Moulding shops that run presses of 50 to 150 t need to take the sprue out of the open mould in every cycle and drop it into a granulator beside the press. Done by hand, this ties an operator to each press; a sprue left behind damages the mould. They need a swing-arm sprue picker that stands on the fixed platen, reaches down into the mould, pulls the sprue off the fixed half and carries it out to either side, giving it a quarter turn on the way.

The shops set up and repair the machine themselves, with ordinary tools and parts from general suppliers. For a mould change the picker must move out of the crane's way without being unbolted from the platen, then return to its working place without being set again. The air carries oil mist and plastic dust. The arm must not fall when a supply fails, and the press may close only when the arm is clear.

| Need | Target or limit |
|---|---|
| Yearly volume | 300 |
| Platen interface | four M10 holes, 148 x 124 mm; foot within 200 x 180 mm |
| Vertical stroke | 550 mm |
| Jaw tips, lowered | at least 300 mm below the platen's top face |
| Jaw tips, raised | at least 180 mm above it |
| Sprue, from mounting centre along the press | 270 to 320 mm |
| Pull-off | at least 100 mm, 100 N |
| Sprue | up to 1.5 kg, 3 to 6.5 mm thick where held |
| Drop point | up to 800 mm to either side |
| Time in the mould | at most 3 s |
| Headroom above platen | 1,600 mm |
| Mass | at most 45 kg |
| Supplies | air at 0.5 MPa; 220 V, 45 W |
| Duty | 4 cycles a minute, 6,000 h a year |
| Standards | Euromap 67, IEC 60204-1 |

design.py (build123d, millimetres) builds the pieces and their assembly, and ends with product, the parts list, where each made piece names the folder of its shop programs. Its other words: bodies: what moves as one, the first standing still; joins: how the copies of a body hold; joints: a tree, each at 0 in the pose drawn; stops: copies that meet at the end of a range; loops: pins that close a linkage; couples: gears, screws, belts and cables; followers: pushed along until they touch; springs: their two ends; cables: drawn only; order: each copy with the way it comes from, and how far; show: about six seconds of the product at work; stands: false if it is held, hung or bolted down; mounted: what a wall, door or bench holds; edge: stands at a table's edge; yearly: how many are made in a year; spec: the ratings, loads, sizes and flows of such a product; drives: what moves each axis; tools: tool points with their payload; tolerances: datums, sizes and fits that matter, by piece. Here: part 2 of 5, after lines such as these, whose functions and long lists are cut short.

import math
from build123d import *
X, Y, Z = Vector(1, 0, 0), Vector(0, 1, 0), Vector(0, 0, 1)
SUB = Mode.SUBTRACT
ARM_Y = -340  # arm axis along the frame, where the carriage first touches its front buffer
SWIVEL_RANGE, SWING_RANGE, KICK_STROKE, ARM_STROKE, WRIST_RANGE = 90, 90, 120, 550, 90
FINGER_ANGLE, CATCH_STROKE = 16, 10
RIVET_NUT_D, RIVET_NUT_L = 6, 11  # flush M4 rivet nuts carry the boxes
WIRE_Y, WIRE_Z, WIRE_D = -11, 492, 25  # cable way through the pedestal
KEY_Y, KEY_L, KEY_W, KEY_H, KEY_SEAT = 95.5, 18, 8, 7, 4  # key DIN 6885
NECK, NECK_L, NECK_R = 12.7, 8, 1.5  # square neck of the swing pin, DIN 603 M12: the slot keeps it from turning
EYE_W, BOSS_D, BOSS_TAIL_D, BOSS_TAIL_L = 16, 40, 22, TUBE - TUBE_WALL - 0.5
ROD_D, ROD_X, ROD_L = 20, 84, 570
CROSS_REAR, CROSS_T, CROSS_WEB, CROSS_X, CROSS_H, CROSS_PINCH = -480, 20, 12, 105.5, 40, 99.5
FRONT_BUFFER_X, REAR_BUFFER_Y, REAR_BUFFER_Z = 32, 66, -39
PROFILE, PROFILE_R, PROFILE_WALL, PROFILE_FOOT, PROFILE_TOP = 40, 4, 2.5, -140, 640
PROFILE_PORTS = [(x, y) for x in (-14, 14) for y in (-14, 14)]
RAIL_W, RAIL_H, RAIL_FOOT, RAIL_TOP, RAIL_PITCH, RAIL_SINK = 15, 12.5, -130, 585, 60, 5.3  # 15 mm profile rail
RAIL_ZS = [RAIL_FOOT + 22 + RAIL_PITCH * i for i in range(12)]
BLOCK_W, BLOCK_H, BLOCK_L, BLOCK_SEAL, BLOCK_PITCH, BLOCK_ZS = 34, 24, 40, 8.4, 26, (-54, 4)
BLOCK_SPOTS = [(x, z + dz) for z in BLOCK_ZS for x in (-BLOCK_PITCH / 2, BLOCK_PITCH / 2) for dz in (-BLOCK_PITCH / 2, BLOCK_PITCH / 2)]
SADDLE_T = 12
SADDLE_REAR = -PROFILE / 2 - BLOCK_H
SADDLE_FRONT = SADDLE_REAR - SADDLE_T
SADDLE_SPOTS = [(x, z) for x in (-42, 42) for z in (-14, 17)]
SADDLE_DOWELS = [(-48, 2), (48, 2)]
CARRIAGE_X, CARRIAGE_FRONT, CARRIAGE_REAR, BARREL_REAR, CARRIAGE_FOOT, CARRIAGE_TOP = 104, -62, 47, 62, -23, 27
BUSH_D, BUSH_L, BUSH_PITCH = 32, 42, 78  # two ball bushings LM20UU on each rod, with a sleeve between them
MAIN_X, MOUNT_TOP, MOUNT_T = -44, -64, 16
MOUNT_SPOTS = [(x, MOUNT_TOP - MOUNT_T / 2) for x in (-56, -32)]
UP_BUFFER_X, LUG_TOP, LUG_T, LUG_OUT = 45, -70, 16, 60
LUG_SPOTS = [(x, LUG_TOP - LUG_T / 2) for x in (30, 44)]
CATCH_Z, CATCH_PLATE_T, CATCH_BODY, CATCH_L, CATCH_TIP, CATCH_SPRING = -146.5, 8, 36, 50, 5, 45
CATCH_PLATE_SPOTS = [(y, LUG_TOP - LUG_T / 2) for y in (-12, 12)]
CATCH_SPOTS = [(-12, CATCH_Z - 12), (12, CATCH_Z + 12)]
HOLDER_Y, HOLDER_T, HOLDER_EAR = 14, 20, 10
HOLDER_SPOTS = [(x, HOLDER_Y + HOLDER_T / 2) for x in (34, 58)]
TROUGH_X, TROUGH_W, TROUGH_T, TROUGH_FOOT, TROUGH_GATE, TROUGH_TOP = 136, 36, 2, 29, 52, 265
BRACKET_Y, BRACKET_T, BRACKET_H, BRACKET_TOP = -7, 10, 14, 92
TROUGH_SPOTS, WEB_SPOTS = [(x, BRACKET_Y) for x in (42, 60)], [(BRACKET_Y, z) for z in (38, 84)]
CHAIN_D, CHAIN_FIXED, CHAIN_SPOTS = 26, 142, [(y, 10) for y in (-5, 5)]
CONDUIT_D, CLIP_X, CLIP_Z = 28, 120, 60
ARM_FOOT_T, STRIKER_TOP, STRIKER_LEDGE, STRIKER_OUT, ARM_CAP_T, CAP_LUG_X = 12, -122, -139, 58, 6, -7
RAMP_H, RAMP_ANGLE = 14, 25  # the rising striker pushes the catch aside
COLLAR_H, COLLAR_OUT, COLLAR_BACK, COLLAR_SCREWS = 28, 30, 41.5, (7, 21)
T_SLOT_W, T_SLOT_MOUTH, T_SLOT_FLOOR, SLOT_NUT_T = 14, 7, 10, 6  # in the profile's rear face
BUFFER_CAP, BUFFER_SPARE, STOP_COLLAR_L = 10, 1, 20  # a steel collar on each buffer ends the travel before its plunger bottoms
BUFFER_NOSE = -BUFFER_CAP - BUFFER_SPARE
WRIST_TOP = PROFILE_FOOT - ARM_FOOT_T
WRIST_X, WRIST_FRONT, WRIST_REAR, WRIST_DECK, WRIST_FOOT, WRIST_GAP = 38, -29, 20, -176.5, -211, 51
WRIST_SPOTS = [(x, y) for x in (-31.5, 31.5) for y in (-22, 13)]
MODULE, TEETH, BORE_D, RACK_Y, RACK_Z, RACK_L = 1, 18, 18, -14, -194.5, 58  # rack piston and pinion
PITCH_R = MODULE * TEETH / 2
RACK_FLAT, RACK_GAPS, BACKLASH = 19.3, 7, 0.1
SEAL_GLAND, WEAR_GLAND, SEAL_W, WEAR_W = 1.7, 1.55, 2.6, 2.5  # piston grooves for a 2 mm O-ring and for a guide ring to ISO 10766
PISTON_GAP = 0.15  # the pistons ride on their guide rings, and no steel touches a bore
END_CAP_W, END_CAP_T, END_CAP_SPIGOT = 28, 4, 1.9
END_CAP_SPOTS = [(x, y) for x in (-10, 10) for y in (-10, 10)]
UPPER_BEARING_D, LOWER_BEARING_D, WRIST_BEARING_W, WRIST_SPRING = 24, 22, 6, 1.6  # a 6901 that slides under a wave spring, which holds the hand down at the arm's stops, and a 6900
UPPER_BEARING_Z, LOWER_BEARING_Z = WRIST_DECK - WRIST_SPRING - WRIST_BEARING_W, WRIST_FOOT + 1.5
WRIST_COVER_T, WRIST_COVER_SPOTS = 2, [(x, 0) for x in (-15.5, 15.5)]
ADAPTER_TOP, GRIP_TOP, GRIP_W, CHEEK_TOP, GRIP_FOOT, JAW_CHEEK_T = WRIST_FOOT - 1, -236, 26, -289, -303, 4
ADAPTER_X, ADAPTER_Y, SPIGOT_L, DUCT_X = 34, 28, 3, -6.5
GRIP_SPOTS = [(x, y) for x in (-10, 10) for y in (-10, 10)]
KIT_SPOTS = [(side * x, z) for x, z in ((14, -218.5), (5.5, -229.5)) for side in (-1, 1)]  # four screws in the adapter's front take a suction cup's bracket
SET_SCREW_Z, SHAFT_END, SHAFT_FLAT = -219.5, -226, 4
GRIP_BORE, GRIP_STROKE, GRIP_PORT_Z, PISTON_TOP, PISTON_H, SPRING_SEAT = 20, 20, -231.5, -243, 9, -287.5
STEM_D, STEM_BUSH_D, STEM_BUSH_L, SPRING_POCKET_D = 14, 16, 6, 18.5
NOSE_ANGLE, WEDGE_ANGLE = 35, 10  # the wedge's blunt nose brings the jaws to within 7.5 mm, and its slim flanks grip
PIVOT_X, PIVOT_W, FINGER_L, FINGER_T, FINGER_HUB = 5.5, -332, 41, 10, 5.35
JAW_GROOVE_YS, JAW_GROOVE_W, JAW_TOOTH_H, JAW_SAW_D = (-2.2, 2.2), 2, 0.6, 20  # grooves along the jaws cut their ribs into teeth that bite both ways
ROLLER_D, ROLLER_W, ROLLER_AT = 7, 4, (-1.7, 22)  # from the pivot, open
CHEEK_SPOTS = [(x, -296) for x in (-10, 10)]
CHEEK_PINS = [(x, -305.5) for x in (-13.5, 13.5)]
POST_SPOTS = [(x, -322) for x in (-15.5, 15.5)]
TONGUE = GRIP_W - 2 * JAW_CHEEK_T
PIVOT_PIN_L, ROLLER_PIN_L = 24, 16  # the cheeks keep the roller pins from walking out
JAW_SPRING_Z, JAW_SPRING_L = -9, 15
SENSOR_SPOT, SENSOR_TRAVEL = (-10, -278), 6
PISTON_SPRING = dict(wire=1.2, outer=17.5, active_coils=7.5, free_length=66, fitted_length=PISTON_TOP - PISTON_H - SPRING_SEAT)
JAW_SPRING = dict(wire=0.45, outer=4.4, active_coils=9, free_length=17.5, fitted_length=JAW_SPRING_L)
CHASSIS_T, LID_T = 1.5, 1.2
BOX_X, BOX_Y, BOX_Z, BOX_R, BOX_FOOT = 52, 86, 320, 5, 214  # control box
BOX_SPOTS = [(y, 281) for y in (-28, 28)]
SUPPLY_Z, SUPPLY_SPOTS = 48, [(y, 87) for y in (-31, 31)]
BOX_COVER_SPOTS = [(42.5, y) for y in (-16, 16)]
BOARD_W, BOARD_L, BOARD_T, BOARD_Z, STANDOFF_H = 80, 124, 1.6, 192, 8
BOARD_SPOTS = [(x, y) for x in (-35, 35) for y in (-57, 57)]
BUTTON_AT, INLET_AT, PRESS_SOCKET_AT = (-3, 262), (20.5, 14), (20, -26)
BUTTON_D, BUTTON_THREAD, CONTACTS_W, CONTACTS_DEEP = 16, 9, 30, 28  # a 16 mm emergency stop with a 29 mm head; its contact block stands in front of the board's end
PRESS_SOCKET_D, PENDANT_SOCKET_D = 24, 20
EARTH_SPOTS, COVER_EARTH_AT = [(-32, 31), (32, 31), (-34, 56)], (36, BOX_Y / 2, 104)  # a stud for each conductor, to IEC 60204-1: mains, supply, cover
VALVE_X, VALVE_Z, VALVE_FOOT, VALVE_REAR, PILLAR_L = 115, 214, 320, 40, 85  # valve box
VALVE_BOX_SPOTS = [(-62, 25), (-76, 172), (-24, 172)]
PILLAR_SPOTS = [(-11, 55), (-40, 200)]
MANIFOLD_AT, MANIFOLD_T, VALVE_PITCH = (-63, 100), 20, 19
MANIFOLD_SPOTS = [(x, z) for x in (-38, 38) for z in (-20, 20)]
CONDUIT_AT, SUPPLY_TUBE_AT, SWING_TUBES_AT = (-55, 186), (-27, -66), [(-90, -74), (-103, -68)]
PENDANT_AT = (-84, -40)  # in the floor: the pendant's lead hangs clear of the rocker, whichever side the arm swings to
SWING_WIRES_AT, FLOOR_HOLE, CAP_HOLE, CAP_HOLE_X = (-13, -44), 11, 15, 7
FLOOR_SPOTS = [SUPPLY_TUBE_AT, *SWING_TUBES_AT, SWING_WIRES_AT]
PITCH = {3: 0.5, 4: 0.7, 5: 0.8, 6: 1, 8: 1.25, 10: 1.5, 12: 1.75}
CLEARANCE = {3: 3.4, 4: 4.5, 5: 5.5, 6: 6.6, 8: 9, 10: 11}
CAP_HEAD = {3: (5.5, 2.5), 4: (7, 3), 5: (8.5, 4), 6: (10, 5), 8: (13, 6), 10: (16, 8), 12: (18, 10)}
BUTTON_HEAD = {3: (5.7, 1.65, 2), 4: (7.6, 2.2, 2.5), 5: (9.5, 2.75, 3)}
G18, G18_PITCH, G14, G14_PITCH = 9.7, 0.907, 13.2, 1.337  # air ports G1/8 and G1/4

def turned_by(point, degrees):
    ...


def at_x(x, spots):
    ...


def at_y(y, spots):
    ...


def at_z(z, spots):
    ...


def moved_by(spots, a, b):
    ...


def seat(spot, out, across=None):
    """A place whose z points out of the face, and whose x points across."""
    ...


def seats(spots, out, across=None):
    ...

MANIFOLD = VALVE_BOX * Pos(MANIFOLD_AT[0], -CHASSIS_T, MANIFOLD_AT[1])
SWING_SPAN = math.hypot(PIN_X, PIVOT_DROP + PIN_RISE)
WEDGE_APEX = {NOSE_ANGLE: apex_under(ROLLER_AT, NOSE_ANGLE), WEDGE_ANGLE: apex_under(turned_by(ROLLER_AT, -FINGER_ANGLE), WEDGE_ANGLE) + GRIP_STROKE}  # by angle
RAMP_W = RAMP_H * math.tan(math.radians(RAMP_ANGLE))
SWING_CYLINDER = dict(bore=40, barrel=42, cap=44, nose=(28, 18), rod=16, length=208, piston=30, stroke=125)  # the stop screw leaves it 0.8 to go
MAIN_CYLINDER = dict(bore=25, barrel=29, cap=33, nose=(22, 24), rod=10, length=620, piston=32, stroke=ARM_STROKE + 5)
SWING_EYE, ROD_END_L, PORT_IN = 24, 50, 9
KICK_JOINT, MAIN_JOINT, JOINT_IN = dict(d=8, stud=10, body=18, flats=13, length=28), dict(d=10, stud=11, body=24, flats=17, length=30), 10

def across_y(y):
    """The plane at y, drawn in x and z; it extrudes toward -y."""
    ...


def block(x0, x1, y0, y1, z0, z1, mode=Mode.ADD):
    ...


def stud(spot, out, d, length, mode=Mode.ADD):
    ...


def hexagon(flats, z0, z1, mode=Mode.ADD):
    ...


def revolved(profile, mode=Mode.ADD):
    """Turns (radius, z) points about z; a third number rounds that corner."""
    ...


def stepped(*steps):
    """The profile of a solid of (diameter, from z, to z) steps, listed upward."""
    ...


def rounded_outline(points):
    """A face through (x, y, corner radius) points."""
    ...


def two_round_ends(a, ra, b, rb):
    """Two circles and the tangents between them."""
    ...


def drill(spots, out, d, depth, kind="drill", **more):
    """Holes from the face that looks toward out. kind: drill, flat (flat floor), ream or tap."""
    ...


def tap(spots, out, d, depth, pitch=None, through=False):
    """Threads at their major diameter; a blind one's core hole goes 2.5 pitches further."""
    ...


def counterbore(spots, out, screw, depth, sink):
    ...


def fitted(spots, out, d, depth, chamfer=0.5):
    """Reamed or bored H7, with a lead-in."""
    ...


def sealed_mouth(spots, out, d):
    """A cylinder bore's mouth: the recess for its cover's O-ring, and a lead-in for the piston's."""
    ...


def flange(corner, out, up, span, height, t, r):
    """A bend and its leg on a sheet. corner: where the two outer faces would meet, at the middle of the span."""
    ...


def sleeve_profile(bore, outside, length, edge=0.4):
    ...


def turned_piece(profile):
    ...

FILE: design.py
BUSH_SLEEVE = sleeve_profile(26, BUSH_D - 0.2, BUSH_PITCH - BUSH_L - 0.2)


def make_bushing_sleeve():
    return turned_piece(BUSH_SLEEVE)


def make_saddle_plate():
    """Closes the carriage at the front, and carries the rail's blocks and both brackets."""
    outline = [(-65, -86, 3), (53, -86, 3), (53, CARRIAGE_TOP, 3), (-54, CARRIAGE_TOP, 3), (-54, CARRIAGE_FOOT, 3), (-30, CARRIAGE_FOOT, 7), (-30, -63, 7), (-65, -63, 3)]
    with BuildPart() as plate:
        extrude(across_y(0) * rounded_outline(outline), SADDLE_T, dir=Y)
        counterbore(at_y(0, BLOCK_SPOTS), -Y, 4, SADDLE_T, 4.5)
        counterbore(at_y(0, SADDLE_SPOTS + MOUNT_SPOTS + LUG_SPOTS), -Y, 6, SADDLE_T, 6.5)
        tap([(0, 0, 0)], -Y, 8, SADDLE_T, through=True)
        drill(at_y(SADDLE_T, SADDLE_DOWELS), Y, 5.1, 9)
    return plate.part


def make_cylinder_mount():
    with BuildPart() as mount:
        extrude(rounded_outline([(-65, SADDLE_REAR, 1), (-23, SADDLE_REAR, 1), (-23, 20, 6), (-65, 20, 6)]), MOUNT_T, dir=-Z)
        drill([(MAIN_X, 0, 0)], Z, 22.2, MOUNT_T)
        tap(at_y(SADDLE_REAR, moved_by(MOUNT_SPOTS, 0, -MOUNT_TOP)), -Y, 6, 13)
    return mount.part


def make_buffer_lug():
    with BuildPart() as lug:
        extrude(rounded_outline([(23, SADDLE_REAR, 1), (LUG_OUT, SADDLE_REAR, 1), (LUG_OUT, 19, 1), (23, 19, 6)]), LUG_T, dir=-Z)
        tap([(UP_BUFFER_X, 0, 0)], Z, 14, LUG_T, 1.5, through=True)
        tap(at_y(SADDLE_REAR, moved_by(LUG_SPOTS, 0, -LUG_TOP)), -Y, 6, 13)
        tap(at_x(LUG_OUT, moved_by(CATCH_PLATE_SPOTS, 0, -LUG_TOP)), X, 5, 11)
    return lug.part


def make_catch_plate():
    foot = CATCH_Z - CATCH_BODY / 2 - 1
    with BuildPart() as plate:
        extrude(Plane.YZ * rounded_outline([(-19, foot, 3), (19, foot, 3), (19, LUG_TOP, 3), (-19, LUG_TOP, 3)]), CATCH_PLATE_T, dir=X)
        drill(at_x(CATCH_PLATE_T, CATCH_PLATE_SPOTS), X, CLEARANCE[5], CATCH_PLATE_T)
        drill([(CATCH_PLATE_T, 0, CATCH_Z)], X, 10.2, CATCH_PLATE_T)
        tap(at_x(CATCH_PLATE_T, CATCH_SPOTS), X, 4, CATCH_PLATE_T, through=True)
    return plate.part


def make_buffer_holder():
    top, r = CARRIAGE_FOOT, 17
    outline = [(27, top - HOLDER_EAR, 2), (ROD_X - r, top - HOLDER_EAR, 3.5), (ROD_X - r, REAR_BUFFER_Z - r, 16), (ROD_X + r, REAR_BUFFER_Z - r, 16), (ROD_X + r, top, 2), (27, top, 0)]
    with BuildPart() as holder:
        extrude(across_y(0) * rounded_outline(outline), HOLDER_T, dir=Y)
        tap([(ROD_X, 0, REAR_BUFFER_Z)], -Y, 14, HOLDER_T, 1.5, through=True)
        drill(at_z(top, moved_by(HOLDER_SPOTS, 0, -HOLDER_Y)), Z, CLEARANCE[6], HOLDER_EAR)
    return holder.part


def make_chain_trough():
    """The rear flange ends higher, and lets the tubes in."""
    t, w, leg, tip = TROUGH_T, TROUGH_W / 2, 27, 11
    with BuildPart() as trough:
        block(TROUGH_X - t, TROUGH_X, 2 * t - w, w - 2 * t, TROUGH_FOOT, TROUGH_TOP)
        for side, foot in ((1, TROUGH_GATE), (-1, TROUGH_FOOT)):
            flange((TROUGH_X, side * w, (foot + TROUGH_TOP) / 2), Y * side, -X, TROUGH_TOP - foot, leg, t, t)
        with BuildSketch(across_y(w)):
            Polygon((TROUGH_X - leg, CHAIN_FIXED + 10), (TROUGH_X - tip, TROUGH_TOP), (TROUGH_X - leg, TROUGH_TOP), align=None)
        extrude(amount=TROUGH_W, dir=-Y, mode=SUB)
        drill(at_x(TROUGH_X, WEB_SPOTS), X, CLEARANCE[5], t)
        drill(at_x(TROUGH_X, moved_by(CHAIN_SPOTS, 0, CHAIN_FIXED)), X, CLEARANCE[4], t)
        drill([(CLIP_X, w, CLIP_Z + 22)], Y, 5.4, t)
    return trough.part


def make_trough_bracket():
    outer, inner, low, high = TROUGH_X - TROUGH_T, TROUGH_X - TROUGH_T - 18, CARRIAGE_TOP, CARRIAGE_TOP + BRACKET_H
    outline = [(34, low, 1), (outer, low, 1), (outer, BRACKET_TOP, 1), (inner, BRACKET_TOP, 6), (inner, high, 8), (34, high, 2)]
    with BuildPart() as bracket:
        extrude(across_y(-BRACKET_T / 2) * rounded_outline(outline), BRACKET_T, dir=Y)
        drill([(x, 0, high) for x, _ in TROUGH_SPOTS], Z, CLEARANCE[5], BRACKET_H)
        tap([(outer, 0, z) for _, z in WEB_SPOTS], X, 5, 12)
    return bracket.part


# ---- Arm ----
def arm_section():
    inner = PROFILE - 2 * PROFILE_WALL
    with BuildSketch() as void:
        Rectangle(inner, inner)
        with Locations(*[(x + math.copysign(3, x), y + math.copysign(3, y)) for x, y in PROFILE_PORTS]):
            RectangleRounded(15, 15, 4.5, mode=SUB)
        with Locations((0, -inner / 2)):
            Rectangle(inner, 6, mode=SUB)
        with Locations((0, T_SLOT_FLOOR - 1.5)):
            Rectangle(inner, inner, align=(Align.CENTER, Align.MIN), mode=SUB)
    with BuildSketch() as section:
        RectangleRounded(PROFILE, PROFILE, PROFILE_R)
        add(void.sketch, mode=SUB)
        with Locations(*PROFILE_PORTS):
            Circle(2.1, mode=SUB)
        with Locations((0, T_SLOT_FLOOR)):
            RectangleRounded(T_SLOT_W, inner / 2 - T_SLOT_FLOOR, 0.5, align=(Align.CENTER, Align.MIN), mode=SUB)
            Rectangle(T_SLOT_MOUTH, inner, align=(Align.CENTER, Align.MIN), mode=SUB)
    return section.sketch


def make_arm_profile():
    with BuildPart() as profile:
        extrude(Plane.XY.offset(PROFILE_FOOT) * arm_section(), PROFILE_TOP - PROFILE_FOOT, dir=Z)
        tap([(0, -PROFILE / 2, z) for z in RAIL_ZS], -Y, 4, PROFILE_WALL + 3, through=True)
        drill(at_z(PROFILE_FOOT, PROFILE_PORTS), -Z, 5, 13, "tap", pitch=PITCH[5], through=False)
        drill(at_z(PROFILE_TOP, PROFILE_PORTS), Z, 5, 13, "tap", pitch=PITCH[5], through=False)
    return profile.part


def make_arm_foot():
    """Joins profile, piston rod and wrist. The up buffer lands on its striker, and the catch rides over the ramp and goes under it."""
    top, ledge, edge = STRIKER_TOP - PROFILE_FOOT, STRIKER_LEDGE - PROFILE_FOOT, 46
    plan = [(-WRIST_X, WRIST_FRONT, 3), (WRIST_X, WRIST_FRONT, 3), (edge, -14, 0), (edge, 14, 0), (WRIST_X, WRIST_REAR, 3), (-WRIST_X, WRIST_REAR, 3), (MAIN_X - 16, 11, 12), (MAIN_X - 16, -11, 12)]
    with BuildPart() as foot:
        extrude(rounded_outline(plan), ARM_FOOT_T, dir=-Z)
        extrude(rounded_outline([(37, -14, 2), (STRIKER_OUT, -14, 11), (STRIKER_OUT, 14, 11), (37, 14, 2)]), top, dir=Z)
        block(edge, 60, -15, 15, -1, ledge, SUB)
        with BuildSketch(across_y(0)):
            Polygon((STRIKER_OUT, top - RAMP_H), (STRIKER_OUT, top), (STRIKER_OUT - RAMP_W, top), align=None)
        extrude(amount=15, both=True, mode=SUB)
        counterbore(at_z(-ARM_FOOT_T, PROFILE_PORTS), -Z, 5, ARM_FOOT_T, 5.5)
        counterbore(at_z(0, WRIST_SPOTS), Z, 4, ARM_FOOT_T, 4.5)
        drill([(0, 1, 0)], Z, 22, ARM_FOOT_T)
        tap([(MAIN_X, 0, 0)], Z, 10, ARM_FOOT_T, 1.25, through=True)
    return foot.part


def make_arm_cap():
    with BuildPart() as cap:
        with BuildSketch():
            RectangleRounded(PROFILE + 6, PROFILE + 6, 5)
        extrude(amount=ARM_CAP_T)
        block(CAP_LUG_X - 5, CAP_LUG_X, -9, 9, ARM_CAP_T, ARM_CAP_T + 16)
        drill(at_z(ARM_CAP_T, PROFILE_PORTS), Z, CLEARANCE[5], ARM_CAP_T)
        drill([(CAP_HOLE_X, 0, ARM_CAP_T)], Z, CAP_HOLE, ARM_CAP_T)
        drill(at_x(CAP_LUG_X - 5, moved_by(CHAIN_SPOTS, 0, ARM_CAP_T)), -X, CLEARANCE[4], 5)
    return cap.part


def make_depth_stop():
    """Lands on the down buffer. Two screws clamp it anywhere along the T-slot; the knob only holds it while they are loose."""
    o, i, back, web = 25.5, PROFILE / 2 + 0.2, PROFILE / 2, PROFILE / 2 + 8
    plan = [(-o, -back, 2), (-i, -back, 1), (-i, back, 4.2), (i, back, 4.2), (i, -8, 1), (COLLAR_OUT, -8, 4), (COLLAR_OUT, web, 6),
            (12, web, 4.2), (12, COLLAR_BACK, 4), (-12, COLLAR_BACK, 4), (-12, web, 4.2), (-o, web, 6)]
    with BuildPart() as stop:
        extrude(rounded_outline(plan), COLLAR_H, dir=Z)
        tap([(COLLAR_OUT, 0, COLLAR_H / 2)], X, 8, COLLAR_OUT - i, through=True)
        drill([(0, COLLAR_BACK, z) for z in COLLAR_SCREWS], Y, CLEARANCE[6], COLLAR_BACK - back)
    return stop.part


def make_slot_nut():
    with BuildPart() as bar:
        with BuildSketch():
            RectangleRounded(T_SLOT_W - 1, COLLAR_H, 1.5, align=(Align.CENTER, Align.MIN))
        extrude(amount=SLOT_NUT_T)
        tap([(0, y, SLOT_NUT_T) for y in COLLAR_SCREWS], Z, 6, SLOT_NUT_T, through=True)
    return bar.part


# ---- Wrist ----
def make_wrist_housing():
    with BuildPart() as housing:
        with BuildSketch(Plane.XY.offset(WRIST_FOOT)):
            with Locations((0, WRIST_FRONT)):
                RectangleRounded(2 * WRIST_X, WRIST_REAR - WRIST_FRONT, 1, align=(Align.CENTER, Align.MIN))
        extrude(amount=WRIST_TOP - WRIST_FOOT)
        block(-WRIST_GAP / 2, WRIST_GAP / 2, WRIST_FRONT, WRIST_REAR, WRIST_DECK, WRIST_TOP, SUB)
        deck = [(0, 0, WRIST_DECK)]
        drill(deck, Z, 17, WRIST_DECK - WRIST_FOOT)
        drill(deck, Z, LOWER_BEARING_D, WRIST_DECK - LOWER_BEARING_Z, "ream")
        drill(deck, Z, LOWER_BEARING_D + 0.5, WRIST_DECK - LOWER_BEARING_Z - WRIST_BEARING_W, "flat")
        fitted(deck, Z, UPPER_BEARING_D, WRIST_DECK - UPPER_BEARING_Z + 0.5)
        drill([(WRIST_X, RACK_Y, RACK_Z)], X, BORE_D, 2 * WRIST_X, "ream")
        for side in (1, -1):
            sealed_mouth([(side * WRIST_X, RACK_Y, RACK_Z)], X * side, BORE_D)
            tap(at_x(side * WRIST_X, moved_by(END_CAP_SPOTS, RACK_Y, RACK_Z)), X * side, 3, 7)
        tap(at_z(WRIST_TOP, WRIST_SPOTS), Z, 4, 10)
        tap(at_z(WRIST_DECK, WRIST_COVER_SPOTS), Z, 3, 7)
    return housing.part


def piston_groove(bore, gland, middle):
    r, root = bore / 2 - PISTON_GAP, bore / 2 - gland
    return [(r, middle - SEAL_W / 2), (root, middle - SEAL_W / 2), (root, middle + SEAL_W / 2), (r, middle + SEAL_W / 2)]


# The seals lie so far apart that one groove stands out of the housing before the other seal reaches the pinion's opening.
RACK_R, RACK_SEAL, RACK_WEAR = BORE_D / 2 - PISTON_GAP, RACK_L / 2 - 3, RACK_FLAT + 2.5
RACK_GROOVES = [(SEAL_GLAND, -RACK_SEAL), (WEAR_GLAND, -RACK_WEAR), (WEAR_GLAND, RACK_WEAR), (SEAL_GLAND, RACK_SEAL)]
RACK_PISTON = [(0, -RACK_L / 2), (RACK_R - 0.5, -RACK_L / 2), (RACK_R, 0.5 - RACK_L / 2), *[p for groove in RACK_GROOVES for p in piston_groove(BORE_D, *groove)],
               (RACK_R, RACK_L / 2 - 0.5), (RACK_R - 0.5, RACK_L / 2), (0, RACK_L / 2)]
RACK_LINE = -RACK_Y - PITCH_R
RACK_TEETH_TO, RACK_RELIEF = (RACK_GAPS - 1) / 2 * math.pi * MODULE, RACK_LINE - 1.4 * MODULE  # the cutter runs out beyond the teeth
FLANK = math.tan(math.radians(20))


def make_rack_piston():
    """Along z, with its teeth toward +x and a gap at the middle."""
    tip, root, pitch = RACK_LINE + MODULE, RACK_LINE - 1.25 * MODULE, math.pi * MODULE
    half = lambda x: pitch / 4 + BACKLASH / 2 + (x - RACK_LINE) * FLANK
    with BuildPart() as piston:
        revolved(RACK_PISTON)
        block(tip, BORE_D, -BORE_D, BORE_D, -RACK_FLAT, RACK_FLAT, SUB)
        block(RACK_RELIEF, BORE_D, -BORE_D, BORE_D, RACK_TEETH_TO, RACK_FLAT, SUB)
        block(RACK_RELIEF, BORE_D, -BORE_D, BORE_D, -RACK_FLAT, -RACK_TEETH_TO, SUB)
        with BuildSketch(across_y(0)):
            with GridLocations(0, pitch, 1, RACK_GAPS):
                Polygon((root, -half(root)), (tip, -half(tip)), (tip, half(tip)), (root, half(root)), align=None)
        extrude(amount=BORE_D, both=True, mode=SUB)
    return piston.part


PINION_TEETH, PINION_TOP = (RACK_Z - 8, RACK_Z + 8), UPPER_BEARING_Z + WRIST_BEARING_W + 0.3
PINION_SHAFT = [(0, SHAFT_END), (4.49, SHAFT_END), (4.99, SHAFT_END + 0.5), (4.99, LOWER_BEARING_Z - 1), (5, LOWER_BEARING_Z), (5, LOWER_BEARING_Z + WRIST_BEARING_W),
                (6.3, LOWER_BEARING_Z + WRIST_BEARING_W), (6.3, PINION_TEETH[0]), (PITCH_R + MODULE, PINION_TEETH[0]), (PITCH_R + MODULE, PINION_TEETH[1]), (7.4, PINION_TEETH[1]), (7.4, UPPER_BEARING_Z), (6, UPPER_BEARING_Z),
                (6, PINION_TOP - 0.5), (5.5, PINION_TOP), (0, PINION_TOP)]
PINION_PHASE = -90 + WRIST_RANGE / 2  # a tooth stands in the rack's middle gap


def tooth_gap():
    """One involute gap of the pinion, about +x."""
    base, root, tip = PITCH_R * math.cos(math.radians(20)), PITCH_R - 1.25 * MODULE, PITCH_R + 1.2 * MODULE
    involute = lambda r: math.tan(math.acos(min(base / r, 1))) - math.acos(min(base / r, 1))
    side = [turned_by((r, 0), math.degrees(math.pi / 2 / TEETH + involute(r) - involute(PITCH_R))) for r in (base, base + 0.2, PITCH_R, PITCH_R + 0.6, tip)]
    foot = tuple(c * root / base for c in side[0])
    with BuildSketch() as gap:
        with BuildLine():
            Spline(*side)
            Spline(*[(x, -y) for x, y in side])
            Line(side[-1], (side[-1][0], -side[-1][1]))
            Polyline(side[0], foot, (foot[0], -foot[1]), (side[0][0], -side[0][1]))
        make_face()
    return gap.sketch


def make_pinion_shaft():
    """A tooth points to +x."""
    gap = tooth_gap()
    with BuildPart() as shaft:
        revolved(PINION_SHAFT)
        with BuildSketch(Plane.XY.offset(PINION_TEETH[0])):
            with PolarLocations(0, TEETH, 180 / TEETH):
                add(gap)
        extrude(amount=PINION_TEETH[1] - PINION_TEETH[0], dir=Z, mode=SUB)
        with Locations(Rot(0, 0, -90 - PINION_PHASE)):
            block(SHAFT_FLAT, 6, -5, 5, SET_SCREW_Z - 3.5, SET_SCREW_Z + 3.5, SUB)
    return shaft.part


def make_wrist_end_cap():
    """Its spigot ends the rack's stroke."""
    with BuildPart() as cap:
        with BuildSketch():
            RectangleRounded(END_CAP_W, END_CAP_W, 3)
        extrude(amount=END_CAP_T)
        stud((0, 0, 0), -Z, BORE_D - 0.1, END_CAP_SPIGOT)
        tap([(0, 0, END_CAP_T)], Z, 5, END_CAP_T + END_CAP_SPIGOT, through=True)
        drill(at_z(END_CAP_T, END_CAP_SPOTS), Z, CLEARANCE[3], END_CAP_T)
    return cap.part


def make_wrist_cover():
    with BuildPart() as cover:
        with BuildSketch():
            Circle(19.5)
            Circle(9.5, mode=SUB)
        extrude(amount=WRIST_COVER_T)
        drill(at_z(WRIST_COVER_T, WRIST_COVER_SPOTS), Z, CLEARANCE[3], WRIST_COVER_T)
    return cover.part


# ---- Gripper ----
def make_gripper_adapter():
    """Set on the flat of the wrist shaft; its spigot closes the gripper's bore, and brings the air in above the piston."""
    height = ADAPTER_TOP - GRIP_TOP
    with BuildPart() as adapter:
        with BuildSketch():
            RectangleRounded(ADAPTER_X, ADAPTER_Y, 1)
        extrude(amount=height)
        stud((0, 0, 0), -Z, GRIP_BORE - 0.1, SPIGOT_L)
        fitted([(0, 0, height)], Z, 10, ADAPTER_TOP - SHAFT_END + 1)
        counterbore(at_z(height, GRIP_SPOTS), Z, 3, height, 3.5)
        tap([(0, -ADAPTER_Y / 2, SET_SCREW_Z - GRIP_TOP)], -Y, 5, 11, through=True)
        tap(at_y(-ADAPTER_Y / 2, moved_by(KIT_SPOTS, 0, -GRIP_TOP)), -Y, 3, 7)
        tap([(-ADAPTER_X / 2, 0, GRIP_PORT_Z - GRIP_TOP)], -X, 5, 8.5)
        drill([(DUCT_X, 0, -SPIGOT_L)], -Z, 2.5, GRIP_PORT_Z - GRIP_TOP + SPIGOT_L)
    return adapter.part


def make_gripper_body():
    w, top = GRIP_W / 2, [(0, 0, GRIP_TOP)]
    with BuildPart() as body:
        with BuildSketch(Plane.XY.offset(GRIP_FOOT)):
            RectangleRounded(GRIP_W, GRIP_W, 1)
        extrude(amount=GRIP_TOP - GRIP_FOOT)
        block(-w, w, -w, -TONGUE / 2, GRIP_FOOT, CHEEK_TOP, SUB)
        block(-w, w, TONGUE / 2, w, GRIP_FOOT, CHEEK_TOP, SUB)
        drill(top, Z, STEM_D + 0.5, GRIP_TOP - GRIP_FOOT)
        drill(top, Z, STEM_BUSH_D, GRIP_TOP - SPRING_SEAT + STEM_BUSH_L, "ream")
        drill(top, Z, SPRING_POCKET_D, GRIP_TOP - SPRING_SEAT, "flat")
        drill(top, Z, GRIP_BORE, GRIP_TOP - PISTON_TOP + PISTON_H + GRIP_STROKE, "ream")
        sealed_mouth(top, Z, GRIP_BORE)
        tap(at_z(GRIP_TOP, GRIP_SPOTS), Z, 3, 6)
        tap(at_y(-TONGUE / 2, CHEEK_SPOTS), -Y, 3, TONGUE, through=True)
        tap([(-w, *SENSOR_SPOT)], -X, 3, 5)
        drill([(0, w, SPRING_SEAT + 6)], Y, 2, 6)  # vents the spring's room
    return body.part


def wedge_level(angle, half):
    """Where the flanks at this angle are twice half apart."""
    return WEDGE_APEX[angle] + half / math.tan(math.radians(angle))


PISTON_R, STEM_R, BOSS_R, PISTON_FOOT, WEDGE_TIP = GRIP_BORE / 2 - PISTON_GAP, STEM_D / 2 - 0.03, 5, PISTON_TOP - PISTON_H, round(wedge_level(NOSE_ANGLE, 0.6), 1)
PISTON_WEAR, PISTON_SEAL = PISTON_FOOT + SEAL_W, PISTON_TOP - SEAL_W
PISTON_GROOVES = [(WEAR_GLAND, PISTON_WEAR), (SEAL_GLAND, PISTON_SEAL)]
GRIPPER_PISTON = [(0, WEDGE_TIP), (STEM_R - 0.5, WEDGE_TIP), (STEM_R, WEDGE_TIP + 0.5), (STEM_R, PISTON_FOOT), (PISTON_R - 0.2, PISTON_FOOT), (PISTON_R, PISTON_FOOT + 0.2),
                  *[p for groove in PISTON_GROOVES for p in piston_groove(GRIP_BORE, *groove)], (PISTON_R, PISTON_TOP - 0.5), (PISTON_R - 0.5, PISTON_TOP), (BOSS_R, PISTON_TOP),
                  (BOSS_R, GRIP_TOP - SPIGOT_L - 0.5), (BOSS_R - 0.5, GRIP_TOP - SPIGOT_L), (0, GRIP_TOP - SPIGOT_L)]


def make_gripper_piston():
    """Its flat wedge spreads the fingers' tails. The rollers lie on it along their width and never leave it, so it cannot turn."""
    with BuildPart() as piston:
        revolved(GRIPPER_PISTON)
        for angle, apex in WEDGE_APEX.items():
            with BuildSketch(across_y(0)):
                Polygon((0, apex), (STEM_D / 2, apex), (STEM_D / 2, wedge_level(angle, STEM_D / 2)), align=None)
                mirror(about=Plane.YZ)
            extrude(amount=STEM_D, both=True, mode=SUB)
    return piston.part


def make_jaw_cheek():
    """The pivot pins are shut in between the two cheeks' stepped holes, which two spring pins keep in line."""
    w, foot, socket = 19, PIVOT_W - 6, (PIVOT_PIN_L - TONGUE) / 2 + 0.2
    outline = [(-11, foot, 5), (11, foot, 5), (w, foot + 9, 5), (w, CHEEK_TOP, 2), (-w, CHEEK_TOP, 2), (-w, foot + 9, 5)]
    with BuildPart() as cheek:
        extrude(across_y(0) * rounded_outline(outline), JAW_CHEEK_T, dir=Y)
        drill(at_y(JAW_CHEEK_T, CHEEK_SPOTS + POST_SPOTS), Y, CLEARANCE[3], JAW_CHEEK_T)
        drill(at_y(JAW_CHEEK_T, CHEEK_PINS), Y, 3, JAW_CHEEK_T)
        pivots = [(x, JAW_CHEEK_T, PIVOT_W) for x in (-PIVOT_X, PIVOT_X)]
        drill(pivots, Y, 2.5, JAW_CHEEK_T)
        drill(pivots, Y, 4, socket, "ream")
        with Locations(*seats([(x, y - socket, z) for x, y, z in pivots], Y)):
            Cone(1.25, 1.92, 0.4, align=(Align.CENTER, Align.CENTER, Align.MAX), mode=SUB)  # the drill's point
    return cheek.part


FORK_FOOT, FORK_W = ROLLER_AT[1] - 5.5, ROLLER_W + 0.2

SERRATION_ZS = (-38, -34.5, -31, -27.5, -24)
SERRATIONS = [turned_by((JAW_TOOTH_H - FINGER_HUB - 1.5, z), FINGER_ANGLE) for z in SERRATION_ZS]
JAW_SAW_PATH = [turned_by((JAW_TOOTH_H - 0.1 - FINGER_HUB - JAW_SAW_D / 2, z), FINGER_ANGLE) for z in (-FINGER_L - 6, SERRATION_ZS[-1])]


def finger_outline():
    """About its pivot, open: the tip stands out to +x. The tail is hollowed for the wedge."""
    blade = [(-FINGER_HUB, -FINGER_L, 0), (1, -FINGER_L, 2.5), (FINGER_HUB, 0, 0), (-FINGER_HUB, 0, 0)]
    hollow = [(-7.6, 0, 0), (-0.6, 7, 3.5), (1.4, 24, 0), (-7.6, 24, 0)]
    tail, blade, hollow = two_round_ends((0, 0), FINGER_HUB, ROLLER_AT, 3.2), rounded_outline(blade), rounded_outline(hollow)
    with BuildSketch() as outline:
        add(tail)
        add(blade, rotation=FINGER_ANGLE)
        add(hollow, rotation=FINGER_ANGLE, mode=SUB)
    return outline.sketch


def make_finger():
    outline, groove = finger_outline(), two_round_ends(JAW_SAW_PATH[0], JAW_SAW_D / 2, JAW_SAW_PATH[1], JAW_SAW_D / 2)
    with BuildPart() as finger:
        extrude(across_y(FINGER_T / 2) * outline, FINGER_T, dir=-Y)
        drill(at_y(FINGER_T / 2, SERRATIONS), Y, 3, FINGER_T)
        for y in JAW_GROOVE_YS:
            extrude(across_y(y) * groove, JAW_GROOVE_W / 2, both=True, mode=SUB)
        block(-8, 8, -FORK_W / 2, FORK_W / 2, FORK_FOOT, ROLLER_AT[1] + ROLLER_D, SUB)
        drill([(0, FINGER_T / 2, 0)], Y, 4.05, FINGER_T, "ream")
        drill(at_y(FINGER_T / 2, [ROLLER_AT]), Y, 2.98, FINGER_T, "ream")  # a press fit for the 3 m6 pin
        drill([(-4, 0, JAW_SPRING_Z)], -X, 5, JAW_SPRING_L / 2 - PIVOT_X + 4, "flat")
    return finger.part


JAW_ROLLER = sleeve_profile(3.1, ROLLER_D, ROLLER_W, 0.3)
FINGER_SPACER = sleeve_profile(4.1, 8, (TONGUE - FINGER_T) / 2 - 0.1, 0.3)


def make_jaw_roller():
    return turned_piece(JAW_ROLLER)


def make_finger_spacer():
    return turned_piece(FINGER_SPACER)


def coil(size):
    return ring(size["outer"] - 2 * size["wire"], size["outer"], size["fitted_length"])


def make_piston_spring():
    return coil(PISTON_SPRING)


def make_jaw_spring():
    return coil(JAW_SPRING)


# ---- Boxes and board ----
def make_control_chassis():
    t, w, reach, low, high = CHASSIS_T, BOX_Y / 2 - 1.5, BOX_X - 3, LID_T, BOX_Z - LID_T
    with BuildPart() as chassis:
        block(0, t, -w, w, low + 2 * t, high - 2 * t)
        flange((0, 0, low), -Z, X, 2 * w, reach, t, t)
        flange((0, 0, high), Z, X, 2 * w, reach, t, t)
        fillet(chassis.edges().filter_by(Axis.Z).group_by(Axis.X)[-1], 5)
        drill(at_x(t, BOX_SPOTS + SUPPLY_SPOTS), X, CLEARANCE[4], t)
        drill([(t, 0, WIRE_Z - BOX_FOOT)], X, WIRE_D, t)
        drill(at_x(t, moved_by(BOARD_SPOTS, 0, BOARD_Z)), X, 4.2, t)
        drill(at_x(t, EARTH_SPOTS), X, 4, t)
        block(INLET_AT[0] - 13.75, INLET_AT[0] + 13.75, INLET_AT[1] - 23.5, INLET_AT[1] + 23.5, low, low + t, SUB)  # IEC 60320 C14 inlet module
        drill([(*PRESS_SOCKET_AT, low)], -Z, PRESS_SOCKET_D + 0.2, t)
        drill(at_z(low, BOX_COVER_SPOTS), -Z, 4.2, t)
        drill(at_z(high, BOX_COVER_SPOTS), Z, 4.2, t)
    return chassis.part


def make_control_cover():
    t, w = LID_T, BOX_Y / 2
    with BuildPart() as cover:
        block(BOX_X - t, BOX_X, BOX_R + t - w, w - BOX_R - t, 2 * t, BOX_Z - 2 * t)
        for side in (1, -1):
            flange((BOX_X, side * w, BOX_Z / 2), Y * side, -X, BOX_Z - 4 * t, BOX_X - 0.5, t, BOX_R)
        for z, out in ((0, -Z), (BOX_Z, Z)):
            flange((BOX_X, 0, z), out, -X, 44, 15, t, t)
            drill(at_z(z, BOX_COVER_SPOTS), out, CLEARANCE[3], t)
        drill([(BOX_X, *BUTTON_AT)], X, BUTTON_D + 0.2, t)  # 16 mm push button, IEC 60947-5-1
        drill([COVER_EARTH_AT], Y, 4, t)
        with BuildSketch(Plane.YZ.offset(BOX_X)):
            with Locations(*[(0, z) for z in (11, 18, 25)]):
                SlotOverall(62, 3)
        extrude(amount=-t, mode=SUB)
        with BuildSketch(across_y(w)):  # warm air leaves at the back
            with Locations(*[(24, z) for z in (286, 293, 300)]):
                SlotOverall(30, 3)
        extrude(amount=t, mode=SUB)
    return cover.part


def make_control_board():
    with BuildPart() as board:
        with BuildSketch():
            RectangleRounded(BOARD_W, BOARD_L, 2)
        extrude(amount=BOARD_T)
        drill(at_z(BOARD_T, BOARD_SPOTS), Z, 3.2, BOARD_T)
    return board.part


VALVE_LID_Y = -CHASSIS_T - PILLAR_L
VALVE_WALL_X, VALVE_FLOOR = LID_T + 0.2 - VALVE_X, LID_T + 0.2


def make_valve_box():
    """Open toward -y; x = 0 lies on the pedestal."""
    t, left, low, high, deep = CHASSIS_T, VALVE_WALL_X, VALVE_FLOOR, VALVE_Z - LID_T - 0.2, -VALVE_LID_Y - LID_T - 0.1
    with BuildPart() as box:
        block(left + 2 * t, -2 * t, -t, 0, low + 2 * t, high - 2 * t)
        for x, out in ((0, X), (left, -X)):
            flange((x, 0, VALVE_Z / 2), out, -Y, high - low - 4 * t, deep, t, t)
        for z, out in ((low, -Z), (high, Z)):
            flange((left / 2, 0, z), out, -Y, -left - 4 * t, deep, t, t)
        drill(at_x(0, VALVE_BOX_SPOTS), X, CLEARANCE[4], t)
        drill(at_x(left, [VALVE_BOX_SPOTS[0], VALVE_BOX_SPOTS[2]]), -X, 8, t)  # for the driver
        drill([(0, WIRE_Y - VALVE_REAR, WIRE_Z - VALVE_FOOT)], X, WIRE_D, t)
        drill([(left, *CONDUIT_AT)], -X, 32.3, t)
        drill(at_y(0, PILLAR_SPOTS + moved_by(MANIFOLD_SPOTS, *MANIFOLD_AT)), Y, CLEARANCE[4], t)
        drill(at_z(low, [PENDANT_AT]), -Z, PENDANT_SOCKET_D + 0.2, t)
        drill(at_z(low, FLOOR_SPOTS), -Z, FLOOR_HOLE, t)
    return box.part


def make_valve_lid():
    t = LID_T
    with BuildPart() as lid:
        block(2 * t - VALVE_X, -0.5, -t, 0, 2 * t, VALVE_Z - 2 * t)
        flange((-VALVE_X, -t, VALVE_Z / 2), -X, Y, VALVE_Z - 4 * t, 11, t, t)
        for z, out in ((0, -Z), (VALVE_Z, Z)):
            flange(((2 * t - VALVE_X - 0.5) / 2, -t, z), out, Y, VALVE_X - 2 * t - 0.5, 11, t, t)
        drill(at_y(-t, PILLAR_SPOTS), -Y, CLEARANCE[4], t)
    return lid.part


# ---- Standard parts ----
def shank(d, length):
    tip = min(0.6, 0.12 * d)
    return [(0, -length), (d / 2 - tip, -length), (d / 2, tip - length)]


def cap_screw(d, length):
    head, key = CAP_HEAD[d]
    with BuildPart() as screw:
        revolved([*shank(d, length), (d / 2, 0), (head / 2, 0), (head / 2, 0.9 * d), (0.45 * head, d), (0, d)])
        hexagon(key, 0.45 * d, d, SUB)
    return screw.part


def button_screw(d, length):
    head, height, key = BUTTON_HEAD[d]
    with BuildPart() as screw:
        with BuildSketch(Plane.XZ):
            with BuildLine():
                Polyline((0.2 * head, height), (0, height), *shank(d, length), (d / 2, 0), (head / 2, 0), (head / 2, 0.15 * height))
                RadiusArc((0.2 * head, height), (head / 2, 0.15 * height), 0.6 * head)
            make_face()
        revolve(axis=Axis.Z)
        hexagon(key, 0.35 * height, height, SUB)
    return screw.part


def hex_bolt(d, length, flats, head):
    with BuildPart() as bolt:
        revolved([*shank(d, length), (d / 2, 0), (0, 0)])
        hexagon(flats, 0, head)
    return bolt.part


def carriage_bolt(d, length, head, height):
    with BuildPart() as bolt:
        with BuildSketch(Plane.XZ):
            with BuildLine():
                Polyline((0, height), *shank(d, length), (d / 2, 0), (head / 2, 0), (head / 2, 1))
                TangentArc((0, height), (head / 2, 1), tangent=(1, 0))
            make_face()
        revolve(axis=Axis.Z)
        with BuildSketch():
            RectangleRounded(NECK, NECK, NECK_R)
        extrude(amount=-NECK_L)
    return bolt.part


def set_screw(d, length):
    with BuildPart() as screw:
        revolved([*shank(d, length), (d / 2, 0), (0, 0)])
        hexagon(d / 2, -0.39 * length, 0, SUB)
    return screw.part


def nut(d, flats, height, collar=0):
    r, edge = flats / math.sqrt(3) + 0.01, 0.062 * flats
    with BuildPart() as part:
        hexagon(flats, 0, height)
        revolved([(d / 2, 0), (flats / 2, 0), (r, edge), (r, height - edge), (flats / 2, height), (d / 2, height)], Mode.INTERSECT)
        if collar:
            revolved([(d / 2, height), (0.47 * flats, height), (0.4 * flats, height + collar), (d / 2, height + collar)])
    return part.part


def clinch_nut(d, shank_d, body_d, height):
    return turned_piece([(d / 2, -0.9), (shank_d / 2, -0.9), (shank_d / 2, 0), (body_d / 2, 0), (body_d / 2, height), (d / 2, height)])


def rivet_nut():
    r = RIVET_NUT_D / 2
    return turned_piece([(2, -RIVET_NUT_L), (r, -RIVET_NUT_L), (r, 0), (2.2, 0), (2.2, -4), (2, -4)])  # drawn without its bulge behind the wall


def ring(bore, outside, height):
    with BuildPart() as part:
        with BuildSketch():
            Circle(outside / 2)
            Circle(bore / 2, mode=SUB)
        extrude(amount=height)
    return part.part


def dowel(d, length):
    return turned_piece([(0, 0), (0.4 * d, 0), (d / 2, 0.1 * d), (d / 2, length - 0.1 * d), (0.4 * d, length), (0, length)])


def o_ring(bore, cord):
    with BuildPart() as part:
        Torus((bore + cord) / 2, cord / 2)
    return part.part


def guide_ring(bore):
    """Cut through on one side, so that it opens over the piston."""
    with BuildPart() as part:
        with BuildSketch():
            Circle(bore / 2 - 0.03)
            Circle(bore / 2 - WEAR_GLAND, mode=SUB)
            Rectangle(1, bore, align=(Align.CENTER, Align.MIN), mode=SUB)
        extrude(amount=WEAR_W / 2, both=True)
    return part.part


def spring_pin(d, length):
    with BuildPart() as pin:
        revolved([(0.3 * d, 0), (0.4 * d, 0), (d / 2, 0.2 * d), (d / 2, length - 0.2 * d), (0.4 * d, length), (0.3 * d, length)])
        block(0, d, -0.15, 0.15, 0, length, SUB)
    return pin.part


def bearing_rings(bore, outside, width):
    split = bore + 0.32 * (outside - bore)
    edge = 1 if bore > 20 else 0.3
    inner = [(bore / 2, edge), (bore / 2 + edge, 0), (split / 2, 0), (split / 2, width), (bore / 2 + edge, width), (bore / 2, width - edge)]
    return turned_piece(inner), turned_piece(sleeve_profile(split + 0.6, outside, width, edge))


def wave_spring(bore, outside, room, t):
    rise = room + 0.2 - t
    radius = ((outside / 2) ** 2 + rise**2) / (2 * rise)
    blank = Pos(0, 0, -1) * ring(bore, outside, room + 2)
    with BuildPart() as spring:
        with BuildSketch(Plane.XZ):
            with Locations((0, rise - 0.1 - radius)):
                Circle(radius + t)
                Circle(radius, mode=SUB)
        extrude(amount=outside, both=True)
        add(blank, mode=Mode.INTERSECT)
    return spring.part


def key(length):
    with BuildPart() as part:
        with BuildSketch():
            SlotOverall(length, KEY_W)
        extrude(amount=KEY_H)
    return part.part


def hex_spacer(d, flats, length):
    with BuildPart() as part:
        hexagon(flats, 0, length)
        stud((0, 0, 0), Z, d, min(10, length / 2), SUB)
        stud((0, 0, length), -Z, d, min(10, length / 2), SUB)
    return part.part


def shoulder_screw():
    with BuildPart() as screw:
        revolved(stepped((10, -EYE_W - 17, -EYE_W - 1), (11.98, -EYE_W - 1, 0), (18, 0, 9)))
        hexagon(6, 4, 9, SUB)
    return screw.part


# ---- Bought units ----
def piston_room(size):
    """Where a cylinder's piston can be, from the shoulder of its nose."""
    spare = (size["length"] - size["piston"] - size["stroke"]) / 2
    return spare - size["length"], -spare


def cylinder_body(size, eye=False):
    """The nose points to +z from z = 0; the ports look to +x."""
    length, cap, (nose, nose_l), (back, front) = size["length"], 22, size["nose"], piston_room(size)
    with BuildPart() as body:
        revolved(stepped((size["cap"], -length, cap - length), (size["barrel"], cap - length, -cap), (size["cap"], -cap, 0), (nose, 0, nose_l)))
        if eye:
            block(-13, 13, -EYE_W / 2, EYE_W / 2, -length - SWING_EYE, -length)
            stud((0, -EYE_W / 2, -length - SWING_EYE), Y, 26, EYE_W)
            stud((0, -EYE_W / 2, -length - SWING_EYE), Y, 12.03, EYE_W, SUB)
        stud((0, 0, back), Z, size["bore"], front - back, SUB)
        stud((0, 0, front), Z, size["rod"] + 0.06, nose_l - front, SUB)
        for z in (-PORT_IN, PORT_IN - length):
            stud((size["cap"] / 2 - 1, 0, z), X, 15, 2, SUB)
            stud((size["cap"] / 2 - 1, 0, z), -X, G18, 7.5, SUB)
    return body.part


def cylinder_rod(size, out, tip, thread, thread_l):
    """Piston and rod, driven out so far; the rod's thread ends at z = tip."""
    back = piston_room(size)[0] + out
    steps = [(size["bore"] - 0.06, back, back + size["piston"]), (size["rod"], back + size["piston"], tip - thread_l), (thread, tip - thread_l, tip)]
    return turned_piece(stepped(*steps) if thread < size["rod"] else stepped(steps[0], (thread, steps[1][1], tip)))


SWING_TIP = SWING_SPAN - SWING_EYE - SWING_CYLINDER["length"] - ROD_END_L + 18
KICK_TIP = ARM_Y + SADDLE_FRONT - KICK_JOINT["length"] + JOINT_IN - CROSS_REAR + CROSS_WEB
MAIN_TIP = MOUNT_TOP - PROFILE_FOOT - MAIN_JOINT["length"] + JOINT_IN


def rod_end():
    """The eye lies about y at the origin, the shank points to -z."""
    with BuildPart() as eye:
        stud((0, -6, 0), Y, 32, 12)
        revolved([(0, -ROD_END_L), (11, -ROD_END_L), (11, 7 - ROD_END_L), (8.75, 9 - ROD_END_L), (8.75, -20), (5, -13), (0, -13)])
        Sphere(11.15, mode=SUB)
        stud((0, 0, -ROD_END_L), Z, 12, 22, SUB)
    return eye.part


def rod_end_ball():
    with BuildPart() as ball:
        Sphere(11.1)
        Box(30, EYE_W, 30, mode=Mode.INTERSECT)
        stud((0, -EYE_W, 0), Y, 12.02, 2 * EYE_W, SUB)
    return ball.part


def floating_joint(size):
    d, length = size["d"], size["length"]
    with BuildPart() as joint:
        revolved(stepped((d, -size["stud"], 0), (size["body"], 0, length - 11)))
        hexagon(size["flats"], length - 11, length)
        stud((0, 0, length), -Z, d, JOINT_IN + 3, SUB)
    return joint.part


PLUNGER_GUIDE, PLUNGER_PISTON = BUFFER_NOSE - 6, 5


def buffer_body(size):
    """It looks to +z, and its collar's face is at z = 0."""
    with BuildPart() as body:
        stud((0, 0, BUFFER_NOSE), -Z, 14, size["thread"])
        stud((0, 0, BUFFER_NOSE), -Z, 4.06, BUFFER_NOSE - PLUNGER_GUIDE, SUB)
        stud((0, 0, PLUNGER_GUIDE), -Z, 9, PLUNGER_PISTON + size["stroke"], SUB)
    return body.part


def buffer_plunger(size):
    """Right out; a spring inside the buffer returns it."""
    tip = size["stroke"] - BUFFER_SPARE
    return turned_piece(stepped((8.94, PLUNGER_GUIDE - PLUNGER_PISTON, PLUNGER_GUIDE), (4, PLUNGER_GUIDE, tip - BUFFER_CAP), (11.8, tip - BUFFER_CAP, tip)))


def stop_collar():
    """Screwed on until its shoulder meets the buffer's nose."""
    return turned_piece([(7, -STOP_COLLAR_L), (9, -STOP_COLLAR_L), (9, -0.5), (8.5, 0), (6.2, 0), (6.2, BUFFER_NOSE), (7, BUFFER_NOSE)])


def buffer_dial():
    return turned_piece(stepped((8, -23, -13), (14, -13, 0)))


def ball_bushing():
    r = BUSH_D / 2
    grooves = [p for z in (5.75, BUSH_L - 7.35) for p in ((r, z), (r - 0.75, z), (r - 0.75, z + 1.6), (r, z + 1.6))]
    return turned_piece([(ROD_D / 2 + 0.01, 0), (r - 0.5, 0), (r, 0.5), *grooves, (r, BUSH_L - 0.5), (r - 0.5, BUSH_L), (ROD_D / 2 + 0.01, BUSH_L)])


def rail_section(play):
    w, h = RAIL_W / 2 + play, RAIL_H + play
    half = [(w, 0), (w, -4.5), (w - 1.8, -6), (w - 1.8, -8), (w, -9.5), (w, 1 - h), (w - 1, -h)]
    return rounded_outline([(x, y, 0) for x, y in half[::-1]] + [(-x, y, 0) for x, y in half])


def rail():
    with BuildPart() as part:
        extrude(Plane.XY.offset(RAIL_FOOT) * rail_section(0), RAIL_TOP - RAIL_FOOT, dir=Z)
        spots = [(0, -RAIL_H, z) for z in RAIL_ZS]
        drill(spots, -Y, 4.5, RAIL_H)
        drill(spots, -Y, 7.5, RAIL_SINK)
    return part.part


def rail_block():
    with BuildPart() as part:
        block(-BLOCK_W / 2, BLOCK_W / 2, -BLOCK_H, -4.5, -BLOCK_L / 2, BLOCK_L / 2)
        block(0.5 - BLOCK_W / 2, BLOCK_W / 2 - 0.5, 0.8 - BLOCK_H, -4.5, -BLOCK_L / 2 - BLOCK_SEAL, BLOCK_L / 2 + BLOCK_SEAL)  # end caps and wipers
        extrude(rail_section(0.04), BLOCK_L, both=True, mode=SUB)
        drill(at_y(-BLOCK_H, moved_by(BLOCK_SPOTS[:4], 0, -BLOCK_ZS[0])), -Y, 4, 6.5)
    return part.part


def catch_body():
    """Compact cylinder along x, its face at x = 0."""
    w = CATCH_BODY / 2
    with BuildPart() as body:
        with BuildSketch(Plane.YZ):
            RectangleRounded(CATCH_BODY, CATCH_BODY, 4)
            with Locations((-w, -6), (-w, 6), (w, -6), (w, 6), (-6, -w), (6, -w)):
                Rectangle(4.5, 4.5, mode=SUB)
        extrude(amount=CATCH_L)
        stud((16, 0, 0), X, 20, CATCH_STROKE + 10, SUB)
        stud((0, 0, 0), X, 10.06, 16, SUB)
        screws = at_x(CATCH_L, moved_by(CATCH_SPOTS, 0, -CATCH_Z))
        drill(screws, X, 4.5, CATCH_L)
        drill(screws, X, 7.5, 7)
        stud((10, 0, w), -Z, 5, 6, SUB)
    return body.part


def catch_pin():
    with BuildPart() as pin:
        stud((-CATCH_TIP, 0, 0), X, 10, CATCH_TIP + 16 + CATCH_STROKE)
        chamfer(pin.edges().sort_by(Axis.X)[0], 0.8)
        stud((16 + CATCH_STROKE, 0, 0), X, 19.94, 10)
    return pin.part


BRANCH_Z, BRANCH_L = 12, {6: 20, 4: 15}


def elbow(thread, tube, needle):
    """Push-in elbow; the tube leaves along +x. With a needle it is a speed controller."""
    d = tube + 6
    with BuildPart() as part:
        revolved(stepped((thread, -6 if thread > 5 else -3.5, 0), (d - 2, 0, 5), (d, 5, 18), *([(5, 18, 23), (9, 23, 27)] if needle else [])))
        hexagon(d, 0, 4.5)
        stud((0, 0, BRANCH_Z), X, d - 1.5, BRANCH_L[tube])
        stud((BRANCH_L[tube], 0, BRANCH_Z), -X, tube + 0.1, 6, SUB)
    return part.part


CHECK_L, CHECK_PILOT_Z, CHECK_TEE_Z = 28, 5, 19.5


def check_throttle():
    """Banjo speed controller with a check valve at the port. Pressure on the lowest socket opens it; the top one branches off the supply."""
    with BuildPart() as part:
        revolved(stepped((G18, -6, 0), (12, 0, 23)))
        hexagon(10, 23, 26)
        extrude(Plane.YZ * two_round_ends((0, CHECK_PILOT_Z + 1.5), 5, (0, CHECK_TEE_Z - 1.5), 5), CHECK_L, dir=X)
        stud((17, 0, 20), Z, 7, 7)  # needle
        for z, tube in ((CHECK_PILOT_Z, 4), (BRANCH_Z, 6), (CHECK_TEE_Z, 4)):
            stud((CHECK_L, 0, z), -X, tube + 0.1, 6, SUB)
    return part.part


REED_D, REED_L = 8, 26


def reed_switch():
    """Lies on a barrel at x = 0."""
    with BuildPart() as part:
        stud((REED_D / 2, 0, -REED_L / 2), Z, REED_D, REED_L)
        block(0, REED_D / 2, -REED_D / 2, REED_D / 2, -REED_L / 2, REED_L / 2)
    return part.part


def switch_band(size):
    r = size["barrel"] / 2
    with BuildPart() as band:
        extrude(two_round_ends((0, 0), r + 0.4, (r + REED_D / 2, 0), REED_D / 2 + 0.4), 4, both=True)
        extrude(two_round_ends((0, 0), r, (r + REED_D / 2, 0), REED_D / 2), 4, both=True, mode=SUB)
    return band.part


TIE_TUBE, TIE_PILOT = MAIN_CYLINDER["barrel"] / 2 + 3.5, (5, -16)  # the 6 mm tube on the barrel, and a pilot tube on each side of it
LOOP_TIES = [((-8, -64, -87), -X), ((-47, -64, -58), Z)]  # on the tubes in front of the saddle plate


def cable_tie():
    r, tubes = MAIN_CYLINDER["barrel"] / 2, (0, 5 - TIE_TUBE)
    with BuildPart() as tie:
        extrude(two_round_ends((0, 0), r + 1.2, tubes, 9.6), 7, dir=Z)
        extrude(two_round_ends((0, 0), r, tubes, 8.4), 7, dir=Z, mode=SUB)
    return tie.part


def loop_tie():
    with BuildPart() as tie:
        with BuildSketch():
            RectangleRounded(14.2, 14.2, 4)
            RectangleRounded(12.2, 12.2, 3, mode=SUB)
        extrude(amount=2.4, both=True)
    return tie.part


def clamp_knob():
    with BuildPart() as knob:
        revolved([*shank(8, 13), (4, 0), (6, 0), (5, 8), (0, 8)])
        with Locations((0, 0, 17)):
            Sphere(11)
    return knob.part


CHAIN_END_H = 50


def chain_end():
    """End link of the drag chain; its outer face lies on x = 0."""
    with BuildPart() as link:
        block(0, CHAIN_D, -15, 15, 20, CHAIN_END_H)
        block(3, CHAIN_D - 3, -12, 12, 20, CHAIN_END_H, SUB)
        block(0, 5, -11, 11, 1, 20)
        drill(at_x(0, CHAIN_SPOTS), -X, 4, 5)
    return link.part


CLIP_OUT = CONDUIT_D / 2 + 6


def conduit_clip():
    with BuildPart() as clip:
        block(-9, 9, 0, 3, 0, 29)
        block(-9, 9, 0, 8, 0, 14)
        stud((0, CLIP_OUT, 0), Z, CONDUIT_D + 6, 14)
        stud((0, CLIP_OUT, 0), Z, CONDUIT_D + 0.4, 14, SUB)
        drill([(0, 3, 22)], Y, CLEARANCE[4], 3)
    return clip.part


def conduit_gland():
    return turned_piece([(13, -10), (16, -10), (16, 0), (20, 0), (20, 7), (18, 9), (18, 28), (CONDUIT_D / 2 + 0.2, 28), (CONDUIT_D / 2 + 0.2, 6), (13, 6)])


def grommet(hole, bore, wall, lip):
    r, inner = hole / 2, bore / 2
    return turned_piece([(inner, -lip), (r + lip, -lip), (r + lip, 0), (r, 0), (r, wall), (r + lip, wall), (r + lip, wall + lip), (inner, wall + lip)])


def grip_sensor():
    """x = 0 lies on the gripper body. It is slid in its slot until the piston's magnet works it with a sprue in the jaws, but neither open nor shut on nothing."""
    y, z = SENSOR_SPOT
    with BuildPart() as sensor:
        block(-7, 0, -4, 4, z - 13, z + 28)
        block(-2, 0, y - 3, -4, z - 7, z + 7)
        with BuildSketch(Plane.YZ):
            with Locations((y, z)):
                SlotCenterToCenter(SENSOR_TRAVEL, CLEARANCE[3], rotation=90)
        extrude(amount=-2, mode=SUB)
    return sensor.part


VALVE_PORT_Y, VALVE_PORT_Z, VALVE_SCREWS, COIL_END = -39, 8, [(-6, -18), (6, 18)], 66


def valve(tube, coils, outlets=2):
    """Five-port valve with push-in fittings, standing on y = 0. A single coil lies at the top; with one outlet the lower is plugged."""
    with BuildPart() as part:
        block(-9, 9, -27, 0, -28, 28)
        block(-8.5, 8.5, -25, -2, -34, -28)
        for side in (1, -1)[:coils]:
            block(-8.5, 8.5, -25, -2, *sorted((side * 28, side * COIL_END)))
            block(-7.5, 7.5, -38, -25, *sorted((side * 44, side * (COIL_END - 2))))
        stud((0, -27, -VALVE_PORT_Z), -Y, 9.7, 2)
        for z in (VALVE_PORT_Z, -VALVE_PORT_Z)[:outlets]:
            stud((0, -27, z), -Y, 11, -VALVE_PORT_Y - 27)
            stud((0, VALVE_PORT_Y, z), Y, tube + 0.1, 6, SUB)
        drill(at_y(-27, VALVE_SCREWS), -Y, 3.3, 27)
    return part.part


VALVE_SPOTS = [(VALVE_PITCH * i + x, z) for i in range(-2, 3) for x, z in VALVE_SCREWS]
AIR_IN, PRESSURE_SWITCH, CATCH_OUTLET = (28.5, -10.5, -29), (0, -10, 59), (25, -10, 41)  # all three on the pressure gallery
NIPPLE_L, DUMP_H, DUMP_T, DUMP_PORT_Z, DUMP_COIL_END, FITTING_L = 19, 35, 20, -25, -72, 16
NIPPLE = MANIFOLD * Pos(*AIR_IN)
DUMP_VALVE = NIPPLE * Pos(0, 0, -NIPPLE_L)
INLET_FITTING = DUMP_VALVE * seat((0, -DUMP_T / 2, DUMP_PORT_Z), -Y)
